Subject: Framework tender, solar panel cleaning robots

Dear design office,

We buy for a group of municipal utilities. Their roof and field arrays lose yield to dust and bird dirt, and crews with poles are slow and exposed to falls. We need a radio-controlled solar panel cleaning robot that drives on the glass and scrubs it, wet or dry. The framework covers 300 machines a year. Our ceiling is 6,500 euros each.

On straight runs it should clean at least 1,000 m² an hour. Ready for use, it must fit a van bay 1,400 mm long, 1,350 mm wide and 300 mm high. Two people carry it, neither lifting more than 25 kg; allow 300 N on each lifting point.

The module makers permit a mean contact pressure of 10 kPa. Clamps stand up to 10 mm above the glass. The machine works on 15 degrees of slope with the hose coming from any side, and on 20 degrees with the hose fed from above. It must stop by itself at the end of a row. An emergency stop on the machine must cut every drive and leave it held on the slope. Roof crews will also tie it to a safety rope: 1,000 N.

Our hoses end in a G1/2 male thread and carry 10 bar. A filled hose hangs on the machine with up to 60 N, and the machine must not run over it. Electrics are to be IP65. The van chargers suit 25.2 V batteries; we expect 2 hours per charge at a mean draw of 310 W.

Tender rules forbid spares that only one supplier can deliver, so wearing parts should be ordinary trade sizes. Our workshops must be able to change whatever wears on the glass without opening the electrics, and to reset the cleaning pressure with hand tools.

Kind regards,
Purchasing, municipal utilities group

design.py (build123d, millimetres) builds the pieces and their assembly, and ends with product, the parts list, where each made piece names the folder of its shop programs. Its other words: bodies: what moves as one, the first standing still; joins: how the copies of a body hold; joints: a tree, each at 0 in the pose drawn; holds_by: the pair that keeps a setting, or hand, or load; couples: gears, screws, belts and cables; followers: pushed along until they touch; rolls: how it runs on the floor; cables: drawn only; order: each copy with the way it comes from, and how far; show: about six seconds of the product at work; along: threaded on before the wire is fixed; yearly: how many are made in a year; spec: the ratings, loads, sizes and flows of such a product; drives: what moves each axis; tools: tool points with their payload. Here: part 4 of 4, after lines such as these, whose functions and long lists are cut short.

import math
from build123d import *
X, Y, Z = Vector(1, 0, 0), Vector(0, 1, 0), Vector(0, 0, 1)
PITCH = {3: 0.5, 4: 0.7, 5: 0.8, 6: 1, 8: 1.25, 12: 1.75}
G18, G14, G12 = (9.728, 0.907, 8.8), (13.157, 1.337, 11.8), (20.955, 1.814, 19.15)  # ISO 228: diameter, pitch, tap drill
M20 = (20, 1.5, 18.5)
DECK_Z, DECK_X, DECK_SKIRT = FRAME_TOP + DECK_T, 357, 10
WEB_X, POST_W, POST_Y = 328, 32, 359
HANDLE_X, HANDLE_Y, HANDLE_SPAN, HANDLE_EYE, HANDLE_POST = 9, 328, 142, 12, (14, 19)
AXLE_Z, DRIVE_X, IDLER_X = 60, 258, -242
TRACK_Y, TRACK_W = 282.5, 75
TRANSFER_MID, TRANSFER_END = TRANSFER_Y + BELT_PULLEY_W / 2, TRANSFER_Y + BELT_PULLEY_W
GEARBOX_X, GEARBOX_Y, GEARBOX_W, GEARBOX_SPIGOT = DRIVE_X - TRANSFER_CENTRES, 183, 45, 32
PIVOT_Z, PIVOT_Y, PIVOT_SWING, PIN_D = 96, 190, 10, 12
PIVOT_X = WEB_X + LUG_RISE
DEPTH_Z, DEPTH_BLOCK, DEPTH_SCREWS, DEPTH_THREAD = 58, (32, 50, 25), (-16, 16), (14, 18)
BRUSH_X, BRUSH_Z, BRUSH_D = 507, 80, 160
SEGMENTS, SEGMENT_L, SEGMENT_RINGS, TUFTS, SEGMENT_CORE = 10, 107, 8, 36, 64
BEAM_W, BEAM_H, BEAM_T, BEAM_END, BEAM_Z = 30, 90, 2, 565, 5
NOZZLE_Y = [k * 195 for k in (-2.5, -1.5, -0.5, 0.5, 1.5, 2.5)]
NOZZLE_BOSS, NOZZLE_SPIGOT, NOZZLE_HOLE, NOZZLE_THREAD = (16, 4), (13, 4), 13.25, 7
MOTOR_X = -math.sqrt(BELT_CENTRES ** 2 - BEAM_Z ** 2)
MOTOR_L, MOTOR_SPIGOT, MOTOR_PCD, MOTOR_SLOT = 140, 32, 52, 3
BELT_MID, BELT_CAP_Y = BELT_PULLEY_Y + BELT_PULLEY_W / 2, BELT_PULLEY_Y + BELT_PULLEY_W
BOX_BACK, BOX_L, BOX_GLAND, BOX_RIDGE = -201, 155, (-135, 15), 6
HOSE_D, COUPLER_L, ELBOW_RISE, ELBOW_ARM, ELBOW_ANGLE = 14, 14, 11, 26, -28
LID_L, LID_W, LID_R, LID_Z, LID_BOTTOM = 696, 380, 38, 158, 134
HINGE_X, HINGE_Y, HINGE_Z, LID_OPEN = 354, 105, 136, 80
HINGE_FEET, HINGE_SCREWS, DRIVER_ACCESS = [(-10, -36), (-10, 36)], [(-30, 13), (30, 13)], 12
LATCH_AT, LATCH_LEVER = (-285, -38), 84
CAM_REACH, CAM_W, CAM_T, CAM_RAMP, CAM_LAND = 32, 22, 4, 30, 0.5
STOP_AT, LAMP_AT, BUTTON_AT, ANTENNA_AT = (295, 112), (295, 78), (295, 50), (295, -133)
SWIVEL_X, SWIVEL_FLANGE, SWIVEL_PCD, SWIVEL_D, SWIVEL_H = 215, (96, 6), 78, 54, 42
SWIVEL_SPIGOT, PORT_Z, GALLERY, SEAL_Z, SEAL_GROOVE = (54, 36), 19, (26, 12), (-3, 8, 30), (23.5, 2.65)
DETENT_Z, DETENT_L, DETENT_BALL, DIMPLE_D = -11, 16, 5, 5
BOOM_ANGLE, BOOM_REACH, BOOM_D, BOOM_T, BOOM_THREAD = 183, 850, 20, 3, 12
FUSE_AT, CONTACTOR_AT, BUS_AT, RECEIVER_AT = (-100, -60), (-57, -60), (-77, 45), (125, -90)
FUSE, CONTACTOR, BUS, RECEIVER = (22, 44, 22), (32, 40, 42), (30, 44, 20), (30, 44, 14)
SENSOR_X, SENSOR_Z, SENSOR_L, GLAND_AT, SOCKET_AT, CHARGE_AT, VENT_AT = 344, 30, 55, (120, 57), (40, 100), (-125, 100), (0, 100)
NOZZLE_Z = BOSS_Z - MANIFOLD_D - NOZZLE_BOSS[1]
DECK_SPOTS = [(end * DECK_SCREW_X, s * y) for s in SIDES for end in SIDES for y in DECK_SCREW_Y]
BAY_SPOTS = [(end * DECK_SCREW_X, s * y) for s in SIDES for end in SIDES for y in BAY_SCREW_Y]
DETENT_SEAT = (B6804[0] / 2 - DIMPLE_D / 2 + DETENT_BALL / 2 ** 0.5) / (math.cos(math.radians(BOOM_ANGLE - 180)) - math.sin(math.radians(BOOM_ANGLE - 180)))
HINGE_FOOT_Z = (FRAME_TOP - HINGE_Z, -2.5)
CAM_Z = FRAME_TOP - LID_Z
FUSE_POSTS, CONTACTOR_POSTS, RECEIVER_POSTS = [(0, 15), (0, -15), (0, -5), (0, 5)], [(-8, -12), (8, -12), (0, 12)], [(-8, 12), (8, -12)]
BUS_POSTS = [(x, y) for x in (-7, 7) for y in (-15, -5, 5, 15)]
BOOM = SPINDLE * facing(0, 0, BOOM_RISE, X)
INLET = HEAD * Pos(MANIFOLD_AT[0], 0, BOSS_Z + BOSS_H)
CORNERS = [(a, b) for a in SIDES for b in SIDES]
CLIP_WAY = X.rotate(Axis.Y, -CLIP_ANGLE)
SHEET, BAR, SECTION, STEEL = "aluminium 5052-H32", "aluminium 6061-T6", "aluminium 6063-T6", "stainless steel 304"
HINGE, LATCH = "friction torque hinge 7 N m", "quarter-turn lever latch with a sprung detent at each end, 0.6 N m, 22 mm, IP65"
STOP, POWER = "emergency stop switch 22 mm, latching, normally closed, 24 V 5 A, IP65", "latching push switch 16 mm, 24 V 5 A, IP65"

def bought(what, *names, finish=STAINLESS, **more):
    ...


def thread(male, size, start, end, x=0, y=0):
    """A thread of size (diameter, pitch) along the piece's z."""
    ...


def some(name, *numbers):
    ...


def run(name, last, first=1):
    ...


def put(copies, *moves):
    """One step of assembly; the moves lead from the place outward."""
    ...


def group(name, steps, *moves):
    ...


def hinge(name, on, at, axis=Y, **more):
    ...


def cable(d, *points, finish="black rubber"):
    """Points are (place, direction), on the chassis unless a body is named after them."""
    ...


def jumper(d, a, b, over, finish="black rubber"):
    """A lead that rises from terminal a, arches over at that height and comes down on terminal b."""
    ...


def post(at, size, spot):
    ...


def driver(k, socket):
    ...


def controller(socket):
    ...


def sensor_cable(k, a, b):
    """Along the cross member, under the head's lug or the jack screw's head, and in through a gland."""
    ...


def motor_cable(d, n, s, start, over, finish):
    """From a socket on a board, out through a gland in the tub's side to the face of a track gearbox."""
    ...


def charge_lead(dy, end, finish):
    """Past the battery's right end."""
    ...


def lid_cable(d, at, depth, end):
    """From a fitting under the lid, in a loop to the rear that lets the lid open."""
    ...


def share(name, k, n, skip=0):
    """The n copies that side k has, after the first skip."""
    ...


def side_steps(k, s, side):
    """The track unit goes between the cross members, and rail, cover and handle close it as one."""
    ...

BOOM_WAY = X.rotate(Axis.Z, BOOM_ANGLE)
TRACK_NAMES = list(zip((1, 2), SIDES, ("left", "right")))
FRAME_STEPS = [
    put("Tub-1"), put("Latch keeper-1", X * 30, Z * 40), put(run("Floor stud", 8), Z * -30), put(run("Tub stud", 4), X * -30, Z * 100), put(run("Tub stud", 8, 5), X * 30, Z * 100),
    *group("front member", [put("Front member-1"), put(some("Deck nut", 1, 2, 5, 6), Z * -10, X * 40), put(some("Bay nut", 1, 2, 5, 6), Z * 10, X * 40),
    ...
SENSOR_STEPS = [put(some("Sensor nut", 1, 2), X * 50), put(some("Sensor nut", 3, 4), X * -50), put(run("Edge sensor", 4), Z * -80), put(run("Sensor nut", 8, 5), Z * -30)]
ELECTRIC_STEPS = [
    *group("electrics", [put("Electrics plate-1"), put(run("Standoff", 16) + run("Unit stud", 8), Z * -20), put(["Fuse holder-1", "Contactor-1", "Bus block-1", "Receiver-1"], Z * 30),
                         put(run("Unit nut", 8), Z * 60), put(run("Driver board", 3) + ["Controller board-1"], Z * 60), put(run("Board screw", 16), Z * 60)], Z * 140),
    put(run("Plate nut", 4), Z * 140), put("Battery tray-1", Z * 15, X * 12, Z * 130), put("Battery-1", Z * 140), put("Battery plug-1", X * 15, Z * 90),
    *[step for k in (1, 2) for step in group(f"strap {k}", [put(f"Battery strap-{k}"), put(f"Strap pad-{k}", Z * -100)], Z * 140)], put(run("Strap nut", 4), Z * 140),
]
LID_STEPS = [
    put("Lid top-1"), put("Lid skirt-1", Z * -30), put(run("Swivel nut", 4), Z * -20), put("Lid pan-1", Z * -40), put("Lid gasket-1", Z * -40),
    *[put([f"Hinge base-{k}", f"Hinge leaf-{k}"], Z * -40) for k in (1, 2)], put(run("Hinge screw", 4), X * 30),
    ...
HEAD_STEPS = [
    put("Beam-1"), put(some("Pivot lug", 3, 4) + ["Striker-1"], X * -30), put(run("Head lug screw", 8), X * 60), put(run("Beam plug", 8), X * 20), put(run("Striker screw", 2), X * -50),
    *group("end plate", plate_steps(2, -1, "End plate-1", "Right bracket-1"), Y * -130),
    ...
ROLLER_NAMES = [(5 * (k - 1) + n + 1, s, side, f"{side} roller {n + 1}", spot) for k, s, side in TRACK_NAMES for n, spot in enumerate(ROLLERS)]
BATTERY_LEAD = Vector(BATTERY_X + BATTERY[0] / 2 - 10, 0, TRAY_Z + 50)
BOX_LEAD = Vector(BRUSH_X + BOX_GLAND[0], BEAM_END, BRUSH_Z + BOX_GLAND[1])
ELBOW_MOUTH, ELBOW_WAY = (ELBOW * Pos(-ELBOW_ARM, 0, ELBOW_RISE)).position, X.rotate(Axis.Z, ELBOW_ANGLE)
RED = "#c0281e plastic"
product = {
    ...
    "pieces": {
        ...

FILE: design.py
        **bought("timing belt T5-940 x 16", "Transfer belt", finish="black rubber", material="rubber CR", grams=40),
        **bought("roller brush segment 160 x 107, PP core with square bore 40, 0.2 mm nylon bristles", "Brush segment", finish="#1b1b1d plastic", material="PP", grams=150),
        **bought("EPDM foam washer 64 x 8, square bore 40", "End ring", finish="black rubber", material="foam"),
        **bought("EPDM foam tape 15 x 15, extra soft (ASTM D1056 2A0), self-adhesive", "Lid gasket", finish="black rubber", material="foam"),
        **bought("EPDM foam tape 25 x 5, self-adhesive", "Strap pad", finish="black rubber", material="foam"),
        **bought(HINGE, "Hinge base", finish="black stainless steel", grams=80, threads=[thread(False, (5, PITCH[5]), *HINGE_FOOT_Z, x, y) for x, y in HINGE_FEET]),
        **bought(HINGE, "Hinge leaf", finish="black stainless steel", grams=65,
                 threads=[{"male": False, "d": 4, "pitch": PITCH[4], "from": [-8, y, z], "to": [-12, y, z]} for y, z in HINGE_SCREWS]),
        **bought(LATCH, "Latch body", finish="black plastic", grams=30, threads=[thread(True, (22, 1), 0, -16)]),
        **bought(LATCH, "Latch lever", finish="chrome", grams=70, threads=[thread(False, (5, PITCH[5]), CAM_Z - CAM_T + 0.2, CAM_Z - CAM_T + 12)]),
        **bought(STOP, "Stop switch", grams=45, threads=[thread(True, (22, 1), 0, -14)]), **bought(STOP, "Stop mushroom", finish=RED, grams=12),
        **bought(POWER, "Power switch", grams=18, threads=[thread(True, (16, 1), 0, -14)]), **bought(POWER, "Power cap", finish="#7f86b8 plastic", grams=2),
        **bought("panel lamp 16 mm, LED 24 V 0.5 W, IP65", "Warning lamp", finish=RED, grams=10, threads=[thread(True, (16, 1), 0, -14)]),
        **bought("panel nut M22 x 1", "Large panel nut", grams=5, threads=[thread(False, (22, 1), 0, 4)]),
        **bought("panel nut M16 x 1", "Small panel nut", grams=3, threads=[thread(False, (16, 1), 0, 3)]),
        **bought("SMA bulkhead socket, IP67", "Antenna base", finish="brass", grams=6, threads=[thread(True, (6.35, 0.706), 0, -8), thread(True, (6.35, 0.706), 8, 14)]),
        **bought("SMA nut 1/4-36", "Antenna nut", finish="brass", material="brass C360", threads=[thread(False, (6.35, 0.706), 0, 2)]),
        **bought("angled stub antenna 2.4 GHz, SMA", "Antenna", finish="black plastic", grams=5, threads=[thread(False, (6.35, 0.706), 8, 14.5)]),
        **bought("push-in coupler G1/4 for 14 mm tube, with thread sealant", "Tube coupler", finish="nickel", material="brass C360", threads=[thread(True, G14, 0, -9)]),
        **bought("plug-in elbow for 14 mm tube", "Inlet elbow", finish="black plastic", material="acetal (POM)"),
        **bought("deflector flat spray nozzle G1/8, fan of 120 degrees, deflected 60 degrees, with thread sealant", "Nozzle", finish="brass", material="brass C360", threads=[thread(True, G18, 0, -NOZZLE_THREAD)]),
        **bought("socket plug DIN 906 R1/4, with thread sealant", "Spindle plug", material=STEEL, threads=[thread(True, G14, 0, -7)]),
        **bought("lithium-ion battery pack 7S12P 25.2 V 31 Ah with protection board (BMS), thermistor and XT90 socket", "Battery", finish="#2a5ca8 plastic", grams=4300),
        **bought("XT90 plug", "Battery plug", finish="yellow plastic", grams=15),
        **bought("fuse holder with 30 A main fuse, 7.5 A charging fuse and 2 A control fuse, 32 V", "Fuse holder", finish="black plastic", grams=45),
        **bought("contactor relay 40 A, coil 24 V 1.8 W", "Contactor", finish="black plastic", grams=70),
        **bought("blade fuse block with minus bus, 60 A, 32 V, branch fuses 7.5 A, 7.5 A and 15 A", "Bus block", finish="grey plastic", grams=80),
        **bought("radio receiver 2.4 GHz, S.BUS, 5 V 0.3 W", "Receiver", finish="black plastic", grams=18),
        **bought("ultrasonic sensor M12, 15 to 120 mm, 24 V 0.5 W, NPN, IP67", "Edge sensor", finish="nickel", grams=25, threads=[thread(True, (12, 1), 0, SENSOR_L - 6)]),
        **bought("GLAND M12", "Gland", finish="black plastic"),
        **bought("membrane vent M12 x 1.5, IP67", "Vent", finish="black plastic", grams=3, threads=[thread(True, (12, 1.5), 0, -10)]),
        **bought("gland lock nut M12 x 1.5", "Gland nut", "Vent nut", finish="black plastic", grams=1, threads=[thread(False, (12, 1.5), 0, 3)]),
        **bought("panel socket, 2 poles 30 A, keyed, IP68", "Head socket", finish="black plastic", grams=20, threads=[thread(True, M20, 0, -14), thread(True, (22, 1), 4, 12)]),
        **bought("charging socket, 29.4 V 10 A, keyed, IP68", "Charging socket", finish="black plastic", grams=20, threads=[thread(True, M20, 0, -14), thread(True, (22, 1), 4, 12)]),
        **bought("sealing cap M22 x 1, IP68", "Socket cap", finish="black plastic", grams=4, threads=[thread(False, (22, 1), 4, 12)]),
        **bought("panel nut M20 x 1.5", "Socket nut", finish="black plastic", grams=3, threads=[thread(False, M20, 0, 4)]),
        **bought("angled plug, 2 poles 30 A, keyed, IP68", "Head plug", finish="black plastic", grams=30, threads=[thread(False, (22, 1), 4, 12)]),
    },
    "bodies": {
        "chassis": ["Tub-1"],
        **{f"{side} drive": [f"{name}-{k}" for name in ("Drive shaft", "Pulley key", "Drive pulley", "Drive sleeve", "Transfer pulley", "Transfer sleeve")]
           + [f"{name}-{k + 4}" for name in ("Belt key", "Pulley cap", "Pulley screw")] + some("Drive bearing inner", k, k + 2) + some("Transfer flange", k, k + 2) for k, _, side in TRACK_NAMES},
        **{f"{side} motor": [f"Track gearmotor output-{k}", f"Pulley flange-{k + 1}"] + [f"{name}-{k + 2}" for name in ("Belt key", "Belt pulley", "Pulley cap", "Pulley screw")]
           for k, _, side in TRACK_NAMES},
        **{f"{side} idler": [f"Idler pulley-{k}"] + some("Idler bearing outer", k, k + 2) for k, _, side in TRACK_NAMES},
        **{name: [f"Roller-{n}"] for n, _, _, name, _ in ROLLER_NAMES},
        **{f"{side} handle": [f"Handle bail-{k}"] for k, _, side in TRACK_NAMES},
        "depth screw": ["Depth screw-1"],
        "head": [f"{name}-1" for name in ("Beam", "Left bracket", "Right bracket", "Drive plate", "End plate", "Brush gearmotor", "Brush belt", "Cover band", "Cover lid", "Motor box",
                                          "Motor box floor", "Hood", "Manifold", "Inlet boss", "Tube coupler", "Inlet elbow", "Striker")]
        + [copy for name, count in (("Head lug screw", 8), ("Plate washer", 4), ("Plate screw", 4), ("Hood washer", 4), ("Hood screw", 4), ("Brush housing", 2), ("Flange screw", 6),
                                    ("Brush bearing outer", 2), ("Motor washer", 4), ("Motor screw", 4), ("Cover pillar", 4), ("Cover screw", 4), ("Box screw", 2), ("Hood cheek", 2),
                                    ("Nozzle boss", 6), ("Nozzle", 6), ("Striker screw", 2), ("Manifold plug", 2), ("Beam plug", 8)) for copy in run(name, count)]
        + some("Pivot lug", 3, 4) + ["Gland-5", "Gland nut-5", "Bearing circlip-3"],
        "brush motor": ["Brush gearmotor output-1", "Belt key-2", "Belt pulley-2", "Pulley cap-2", "Pulley screw-2"],
        "brush": [f"{name}-1" for name in ("Brush tube", "Drive stub", "End stub", "Brush nut", "Brush spacer", "Brush sleeve", "Pulley flange", "Belt key", "Belt pulley", "Pulley cap", "Pulley screw")]
        + run("Brush segment", SEGMENTS) + run("Disc screw", 4) + [copy for name in ("Brush hub", "Hub key", "End ring", "Brush disc", "Brush bearing inner") for copy in run(name, 2)],
        "lid": [f"{name}-1" for name in ("Lid top", "Lid pan", "Lid skirt", "Lid gasket", "Latch body", "Stop switch", "Power switch", "Warning lamp", "Antenna base", "Antenna nut", "Antenna", "Swivel body", "Swivel cap")]
        + [copy for name, count in (("Hinge leaf", 2), ("Hinge screw", 4), ("Large panel nut", 2), ("Small panel nut", 2), ("Swivel nut", 4), ("Swivel screw", 4), ("Swivel seal", 3),
                                    ("Swivel bearing outer", 2), ("Detent body", 2)) for copy in run(name, count)] + ["Tube coupler-2"],
        "latch": ["Latch lever-1", "Latch cam-1", "Cam washer-1", "Cam screw-1"],
        **{f"{side} detent": [f"Detent ball-{k}"] for k, _, side in TRACK_NAMES},
        "stop button": ["Stop mushroom-1"],
        "power button": ["Power cap-1"],
        "boom": ["Swivel spindle-1", "Swivel circlip-1", "Spindle plug-1", "Boom sleeve-1", "Boom-1", "Hose coupling-1"] + run("Swivel bearing inner", 2),
    },
    # All welds are TIG.
    "joins": [
        ["Latch keeper-1", "Tub-1", "weld"], ["Boom sleeve-1", "Swivel spindle-1", "weld"],
        ["Lid skirt-1", "Lid top-1", "weld"], ["Cover band-1", "Cover lid-1", "weld"], ["Hood-1", "Manifold-1", "weld"], ["Inlet boss-1", "Manifold-1", "weld"],
        ["Motor box floor-1", "Motor box-1", "weld"], *[[copy, "Manifold-1", "weld"] for copy in run("Nozzle boss", 6) + run("Manifold plug", 2)],
        *[[f"Hood cheek-{k}", other, "weld"] for k in (1, 2) for other in ("Hood-1", f"Manifold plug-{k}")],
        *[[copy, "Tub-1", "press"] for copy in run("Tub stud", 8) + run("Floor stud", 8)],
        *[[copy, "Electrics plate-1", "press"] for copy in run("Standoff", 16) + run("Unit stud", 8)],
        *[[copy, "Lid top-1", "press"] for copy in run("Swivel nut", 4)],
        *[[copy, "Front member-1" if x > 0 else "Rear member-1", "press"] for copy, (x, _) in zip(run("Deck nut", 8) + run("Bay nut", 8), DECK_SPOTS + BAY_SPOTS)],
        *[[copy, f"{side.title()} frame-1", "press"] for k, _, side in TRACK_NAMES for copy in share("Mount nut", k, 3)],
        *[[copy, f"{side.title()} {name}-1", "press"] for k, _, side in TRACK_NAMES for name, skip in (("rail", 0), ("frame", 8)) for copy in share("Rail nut", k, 4, skip)],
        *[[f"{ring}-{k + skip}", f"{seat}-{k}", "press"] for k in (1, 2) for skip in (0, 2) for ring, seat in (("Drive bearing inner", "Drive shaft"), ("Idler bearing outer", "Idler pulley"))],
        *[[copy, "Swivel body-1", "press"] for copy in run("Swivel bearing outer", 2) + ["Swivel cap-1"]],
        *[join for k, stub in ((1, "Drive stub-1"), (2, "End stub-1")) for join in (
            [stub, f"Brush hub-{k}", "press"], [f"Brush hub-{k}", "Brush tube-1", "glue"])],  # epoxy
        ["Boom-1", "Boom sleeve-1", "glue"],  # retaining compound
        ["Swivel circlip-1", "Swivel spindle-1", "snap"], ["Bearing circlip-3", "Brush housing-1", "snap"], *[[copy, "Beam-1", "snap"] for copy in run("Beam plug", 8)],
        *[[f"{clip}-{k}", f"{seat}-{k}", "snap"] for k in (1, 2) for clip, seat in (("Bearing circlip", "Inner housing"), ("Pivot clip", "Pivot pin"))],
        ["Inlet elbow-1", "Tube coupler-1", "press"], ["Battery plug-1", "Battery-1", "press"],  # pushed in by hand, held by the coupler's collet and the plug's contacts
        ["Front member-1", "Tub-1", "glue"], ["Rear member-1", "Tub-1", "glue"], ["Swivel body-1", "Lid top-1", "glue"],  # screwed down on a bed of adhesive sealant
        ["Lid pan-1", "Lid top-1", "glue"], ["Swivel body-1", "Lid pan-1", "glue"],  # epoxy
        ["Lid gasket-1", "Lid top-1", "glue"], *[[f"Strap pad-{k}", f"Battery strap-{k}", "glue"] for k in (1, 2)],
    ],
    "joints": [
        *[hinge(f"{side} {name}", "chassis", (x, s * TRACK_Y, AXLE_Z)) for _, s, side in TRACK_NAMES for name, x in (("drive", DRIVE_X), ("idler", IDLER_X))],
        *[hinge(f"{side} motor", "chassis", (GEARBOX_X, s * TRANSFER_MID, AXLE_Z)) for _, s, side in TRACK_NAMES],
        *[hinge(name, "chassis", (x, s * TRACK_Y, z)) for _, s, _, name, (x, z) in ROLLER_NAMES],
        *[hinge(f"{side} handle", "chassis", (HANDLE_X, s * HANDLE_Y, DECK_Z + HANDLE_EYE), X * s, range=[-124, 107], holds_by="posed") for _, s, side in TRACK_NAMES],
        {"name": "depth screw", "type": "screw", "on": "chassis", "moves": "depth screw", "at": [PIVOT_X, 0, DEPTH_Z], "axis": [1, 0, 0], "pitch": PITCH[8], "range": [-2500, 1650],
         "holds_by": ["Depth lock nut-1", "Depth screw-1"]},  # from 25 mm of bristle engagement to 23 mm of lift
        hinge("head", "chassis", (PIVOT_X, 0, PIVOT_Z), range=[-PIVOT_SWING, PIVOT_SWING]),
        hinge("brush motor", "head", (BRUSH_X + MOTOR_X, BELT_MID, BRUSH_Z + BEAM_Z)),
        hinge("brush", "head", (BRUSH_X, 0, BRUSH_Z)),
        # The hinges' 14 N m hold lid and boom at any angle. The lid is opened for repairs only; the red tube is pulled from its coupler first
        hinge("lid", "chassis", (HINGE_X, 0, HINGE_Z), range=[0, LID_OPEN], after={"latch": 90}, holds_by=["Hinge leaf-1", "Hinge base-1"]),
        hinge("latch", "lid", (*LATCH_AT, LID_Z), -Z, range=[0, 90], holds_by=["Latch lever-1", "Latch body-1"]),
        *[{"name": name, "type": "slide", "on": "lid", "moves": name, "at": [*at, LID_Z], "axis": [0, 0, -1], "range": [0, stroke], "holds_by": pair}
          for name, at, stroke, pair in (("stop button", STOP_AT, 4, ["Stop mushroom-1", "Stop switch-1"]), ("power button", BUTTON_AT, 1.5, ["Power cap-1", "Power switch-1"]))],
        # Two detents park the boom astern with 1 N m, so that it stays when the lid is opened; a side pull of the hose frees it.
        hinge("boom", "lid", (SWIVEL_X, 0, LID_Z), Z, holds_by="load"),
        *[{"name": f"{side} detent", "type": "slide", "on": "lid", "moves": f"{side} detent", "at": [SWIVEL_X, s * DETENT_SEAT, LID_Z + DETENT_Z], "axis": [0, s, 0], "range": [-0.7, 1]}
          for _, s, side in TRACK_NAMES],
    ],
    "couples": [
        *[{"follows": f"{side} motor", "drive": f"{side} drive", "between": [f"Belt pulley-{k + 2}", f"Transfer pulley-{k}"], "belt": f"Transfer belt-{k}"} for k, _, side in TRACK_NAMES],
        *[{"follows": f"{side} idler", "drive": f"{side} drive", "between": [f"Idler pulley-{k}", f"Drive pulley-{k}"], "belt": f"Track belt-{k}"} for k, _, side in TRACK_NAMES],
        *[{"follows": name, "drive": f"{side} drive", "between": [f"Roller-{n}", f"Drive pulley-{1 + (s < 0)}"], "belt": f"Track belt-{1 + (s < 0)}"} for n, s, side, name, _ in ROLLER_NAMES],
        {"follows": "brush", "drive": "brush motor", "between": ["Belt pulley-1", "Belt pulley-2"], "belt": "Brush belt-1"},
    ],
    "followers": [{"joint": "head", "between": ["Striker-1", "Depth screw-1"], "toward": 1},
                  *[{"joint": f"{side} detent", "between": [f"Detent ball-{k}", "Swivel spindle-1"], "toward": -1} for k, _, side in TRACK_NAMES]],
    "drives": [
        # 0.24 N m x 30 x 0.6 in the worm x 44/28 x 0.95 in the belt = 6.4 N m at 68 rpm. The brake holds 24 N m there whenever its coil is off.
        *[{"joint": f"{side} drive", "by": [f"Track gearmotor-{k}", f"Track gearmotor output-{k}"], "rated": 6, "peak": 12, "speed": 405, "brake": True} for k, _, side in TRACK_NAMES],
        {"joint": "brush motor", "by": ["Brush gearmotor-1", "Brush gearmotor output-1"], "rated": 4.3, "peak": 8.6, "speed": 1800},
    ],
    "tools": [{"on": "Brush tube-1", "at": [BRUSH_X, 0, BRUSH_Z], "payload_kg": 0}],
    # The pulleys roll on the inside of the belts, which lie on the glass
    "rolls": {"along": [1, 0, 0], "wheels": [[f"{side} drive", f"Drive pulley-{k}"] for k, _, side in TRACK_NAMES], "driven_by": "left drive"},
    # Pack rail, 25.2 V, 17 A rated and 30 A fused, 4 mm2: battery plug, fuse holder, contactor, bus block; minus goes straight to the bus block.
    # Charging rail, 29.4 V, 5 A, 7.5 A fused, 1.5 mm2: the socket in the rear wall to fuse holder and bus block, so the lid stays shut.
    # Drive rails, 25.2 V behind the contactor, 1.5 mm2, each with its own fuse in the bus block, to the driver boards (XT30). Boards 1 and 2 feed the track motors
    #   (4.5 A, limited to 9 A, 7.5 A fuse); board 3 feeds the brush motor through the head's socket and plug (8 A, limited to 16 A, 15 A fuse).
    # Control rail, 25.2 V, 2 A fuse: fuse holder and bus block to the controller, then through the power button. It feeds the four edge sensors (20 mA each), the lamp (20 mA)
    #   and, through the stop button, the contactor's coil (75 mA) and both brake coils (200 mA each): the button cuts all three drives and lets the brakes fall in.
    #   The drivers' ENABLE passes a transistor that only the stop loop holds on, so the button also stops them if the contactor should stick.
    # Precharge, from behind the stop button, 22 ohm, 1.3 A at most: a lead from the controller to the contactor's output. It fills the drivers' 1410 uF for 0.3 s,
    #   to within 2 V of the pack, before the contactor closes.
    # Logic rail, 5 V, 1 A, from the controller's converter: processor, receiver (60 mA) and both Hall sensors (10 mA each). One signal lead goes to each driver board,
    #   and one five-core lead to each track motor's brake and Hall sensor. Motor and receiver leads end in JST PH plugs, the others in XH, so none fits a socket of another pin-out.
    "cables": [
        # The red tube bows to the left, which leaves it slack with the brush at its lowest
        cable(HOSE_D, (Vector(SWIVEL_X + SWIVEL_D / 2 + 4, 0, LID_Z + PORT_Z), X, "lid"), (Vector(SWIVEL_X + 46, 0, LID_Z + PORT_Z), X, "lid"), (Vector(470, 48, 194), X, "head"),
              (ELBOW_MOUTH - ELBOW_WAY * 4, ELBOW_WAY, "head"), (ELBOW_MOUTH + ELBOW_WAY * 14, ELBOW_WAY, "head"), finish="#e8401c plastic"),
        charge_lead(-3, post(FUSE_AT, FUSE, FUSE_POSTS[3]), RED), charge_lead(3, post(BUS_AT, BUS, BUS_POSTS[2]), "black rubber"),
        cable(4, (BATTERY_LEAD - Y * 5.5, X), (BATTERY_LEAD + Vector(32, -5.5), X), (Vector(-113, -25, 80), Vector(1, -1, 0)), (post(FUSE_AT, FUSE, FUSE_POSTS[0]), -Z), finish=RED),
        cable(4, (BATTERY_LEAD + Y * 5.5, X), (BATTERY_LEAD + Vector(32, 5.5), X), (Vector(-105, 18, 76), Vector(1, 0.6, 0)), (post(BUS_AT, BUS, BUS_POSTS[0]), -Z)),
        jumper(4, post(FUSE_AT, FUSE, FUSE_POSTS[1]), post(CONTACTOR_AT, CONTACTOR, CONTACTOR_POSTS[1]), 92, RED),
        jumper(4, post(CONTACTOR_AT, CONTACTOR, CONTACTOR_POSTS[0]), post(BUS_AT, BUS, BUS_POSTS[4]), 108, RED),
        *[jumper(6, post(BUS_AT, BUS, BUS_POSTS[n]), driver(k, "power"), over) for k, n, over in ((0, 7, 80), (1, 5, 116), (2, 6, 100))],
        jumper(3, post(FUSE_AT, FUSE, FUSE_POSTS[2]), controller("supply"), 98, RED),
        jumper(3, post(BUS_AT, BUS, BUS_POSTS[1]), controller("supply") + Y * 2.5, 74),
        jumper(3, controller("coil"), post(CONTACTOR_AT, CONTACTOR, CONTACTOR_POSTS[2]), 92),
        jumper(2, controller("coil") + Y * 4, post(CONTACTOR_AT, CONTACTOR, CONTACTOR_POSTS[0]), 100, RED),
        jumper(3, controller("receiver"), post(RECEIVER_AT, RECEIVER, RECEIVER_POSTS[0]), 76),
        *[jumper(4, controller(name), driver(k, "signal"), 72, "grey plastic") for k, name in enumerate(("left", "right", "brush"))],
        *[motor_cable(6, 0, s, driver(k - 1, "motor"), (Vector(-18, y, 88), Vector(-1, s * lean, 0.3)), "black rubber") for (k, s, _), (y, lean) in zip(TRACK_NAMES, ((110, 0.4), (-92, 0.4)))],
        *[motor_cable(5, 1, s, controller(f"{side} motor"), (Vector(-14, s * 72, 72), Vector(-1, s, 0)), "grey plastic") for _, s, side in TRACK_NAMES],
        cable(6, (driver(2, "motor"), Z), (Vector(170, 100, 76), Vector(1, -0.4, 0.1)), (Vector(WEB_X - 14, *SOCKET_AT), X)),
        cable(6, (Vector(WEB_X + 23, SOCKET_AT[0] + 26, SOCKET_AT[1]), Y), (Vector(371, 158, 65), Y), (Vector(371, 225, 65), Y), (Vector(375, 300, 78), Vector(0, 1, 0.3)),
              (BOX_LEAD - Y * (BOX_L + 26), Y, "head"), (BOX_LEAD - Y * MOTOR_L, Y, "head")),
        *[sensor_cable(k + 1, a, b) for k, (a, b) in enumerate(CORNERS)],
        *[lid_cable(3, at, depth, controller("panel") + X * dx) for at, depth, dx in ((STOP_AT, 42, -5), (LAMP_AT, 28, 0), (BUTTON_AT, 30, 5))],
        lid_cable(2, ANTENNA_AT, 14, post(RECEIVER_AT, RECEIVER, RECEIVER_POSTS[1])),
    ],
    "order": [
        *FRAME_STEPS, *[step for side in TRACK_NAMES for step in side_steps(*side)], *SENSOR_STEPS, *ELECTRIC_STEPS,
        *group("lid", LID_STEPS, X * 11, Z * 60), put(run("Hinge foot screw", 4), Z * -120),
        *group("head", HEAD_STEPS, X * 120),
        *[step for k, s, _ in TRACK_NAMES for step in (put(f"Pivot pin-{k}", Y * (s * 54), X * 16, Z * 120), put(f"Pivot washer-{k}", Y * (s * -25), X * 17, Z * 120),
                                                       put(f"Pivot clip-{k}", CLIP_WAY * 25, Z * 100))],
        put("Head plug-1", X * 10, Z * -10, X * 19.5, Z * 110),
        put("Inlet elbow-1", Z * 40), put("Boom-1", BOOM_WAY * 60), put("Hose coupling-1", BOOM_WAY * 40),
    ],
    "show": [
        {"move": {"depth screw": 1440}, "seconds": 0.6},
        {"move": {"depth screw": 0}, "seconds": 0.6},
        {"move": {"left drive": 300, "right drive": 300, "brush motor": -1500, "boom": 25}, "seconds": 1.7, "steady": True},
        {"move": {"left drive": 600, "right drive": 600, "brush motor": -3000, "boom": -35}, "seconds": 1.7, "steady": True},
        {"move": {"left drive": 300, "right drive": 300, "brush motor": -4500, "boom": 0}, "seconds": 1.7, "steady": True},
    ],
    "spec": {
        "grams": 37000,
        "volts": 25.2, "watts": 310, "ip": 65, "run_hours": 2,
        "mates": [["Hose coupling-1", "G1/2"]],
        # The red tube joins these two passages.
        "flows": [{"of": "water", "bar": 10, "in": list((BOOM * Pos(0, 0, BOOM_REACH - 3)).position), "out": [SWIVEL_X + SWIVEL_D / 2 + 10, 0, LID_Z + PORT_Z], "bore": 5},
                  {"of": "water", "bar": 10, "in": list(ELBOW_MOUTH + ELBOW_WAY * 5), "out": [INLET.position.X, NOZZLE_Y[0], BRUSH_Z + NOZZLE_Z - 5], "bore": 4}],
        # Rated for 15 degrees with the hose from any side, and for 20 with the hose fed from above; on a roof it works on a safety rope.
        "loads": [{"on": f"Handle bail-{k}", "newtons": 300, "way": [0, 0, 1]} for k, _, _ in TRACK_NAMES] + [{"on": "Tether eye-1", "newtons": 1000, "way": [-1, 0, 0]}]
        + [{"on": "Hose coupling-1", "newtons": 60, "way": [0, 0, -1]}, {"in": "Manifold-1", "bar": 10}],  # 60 N: the filled hose that hangs on the boom
    },
}
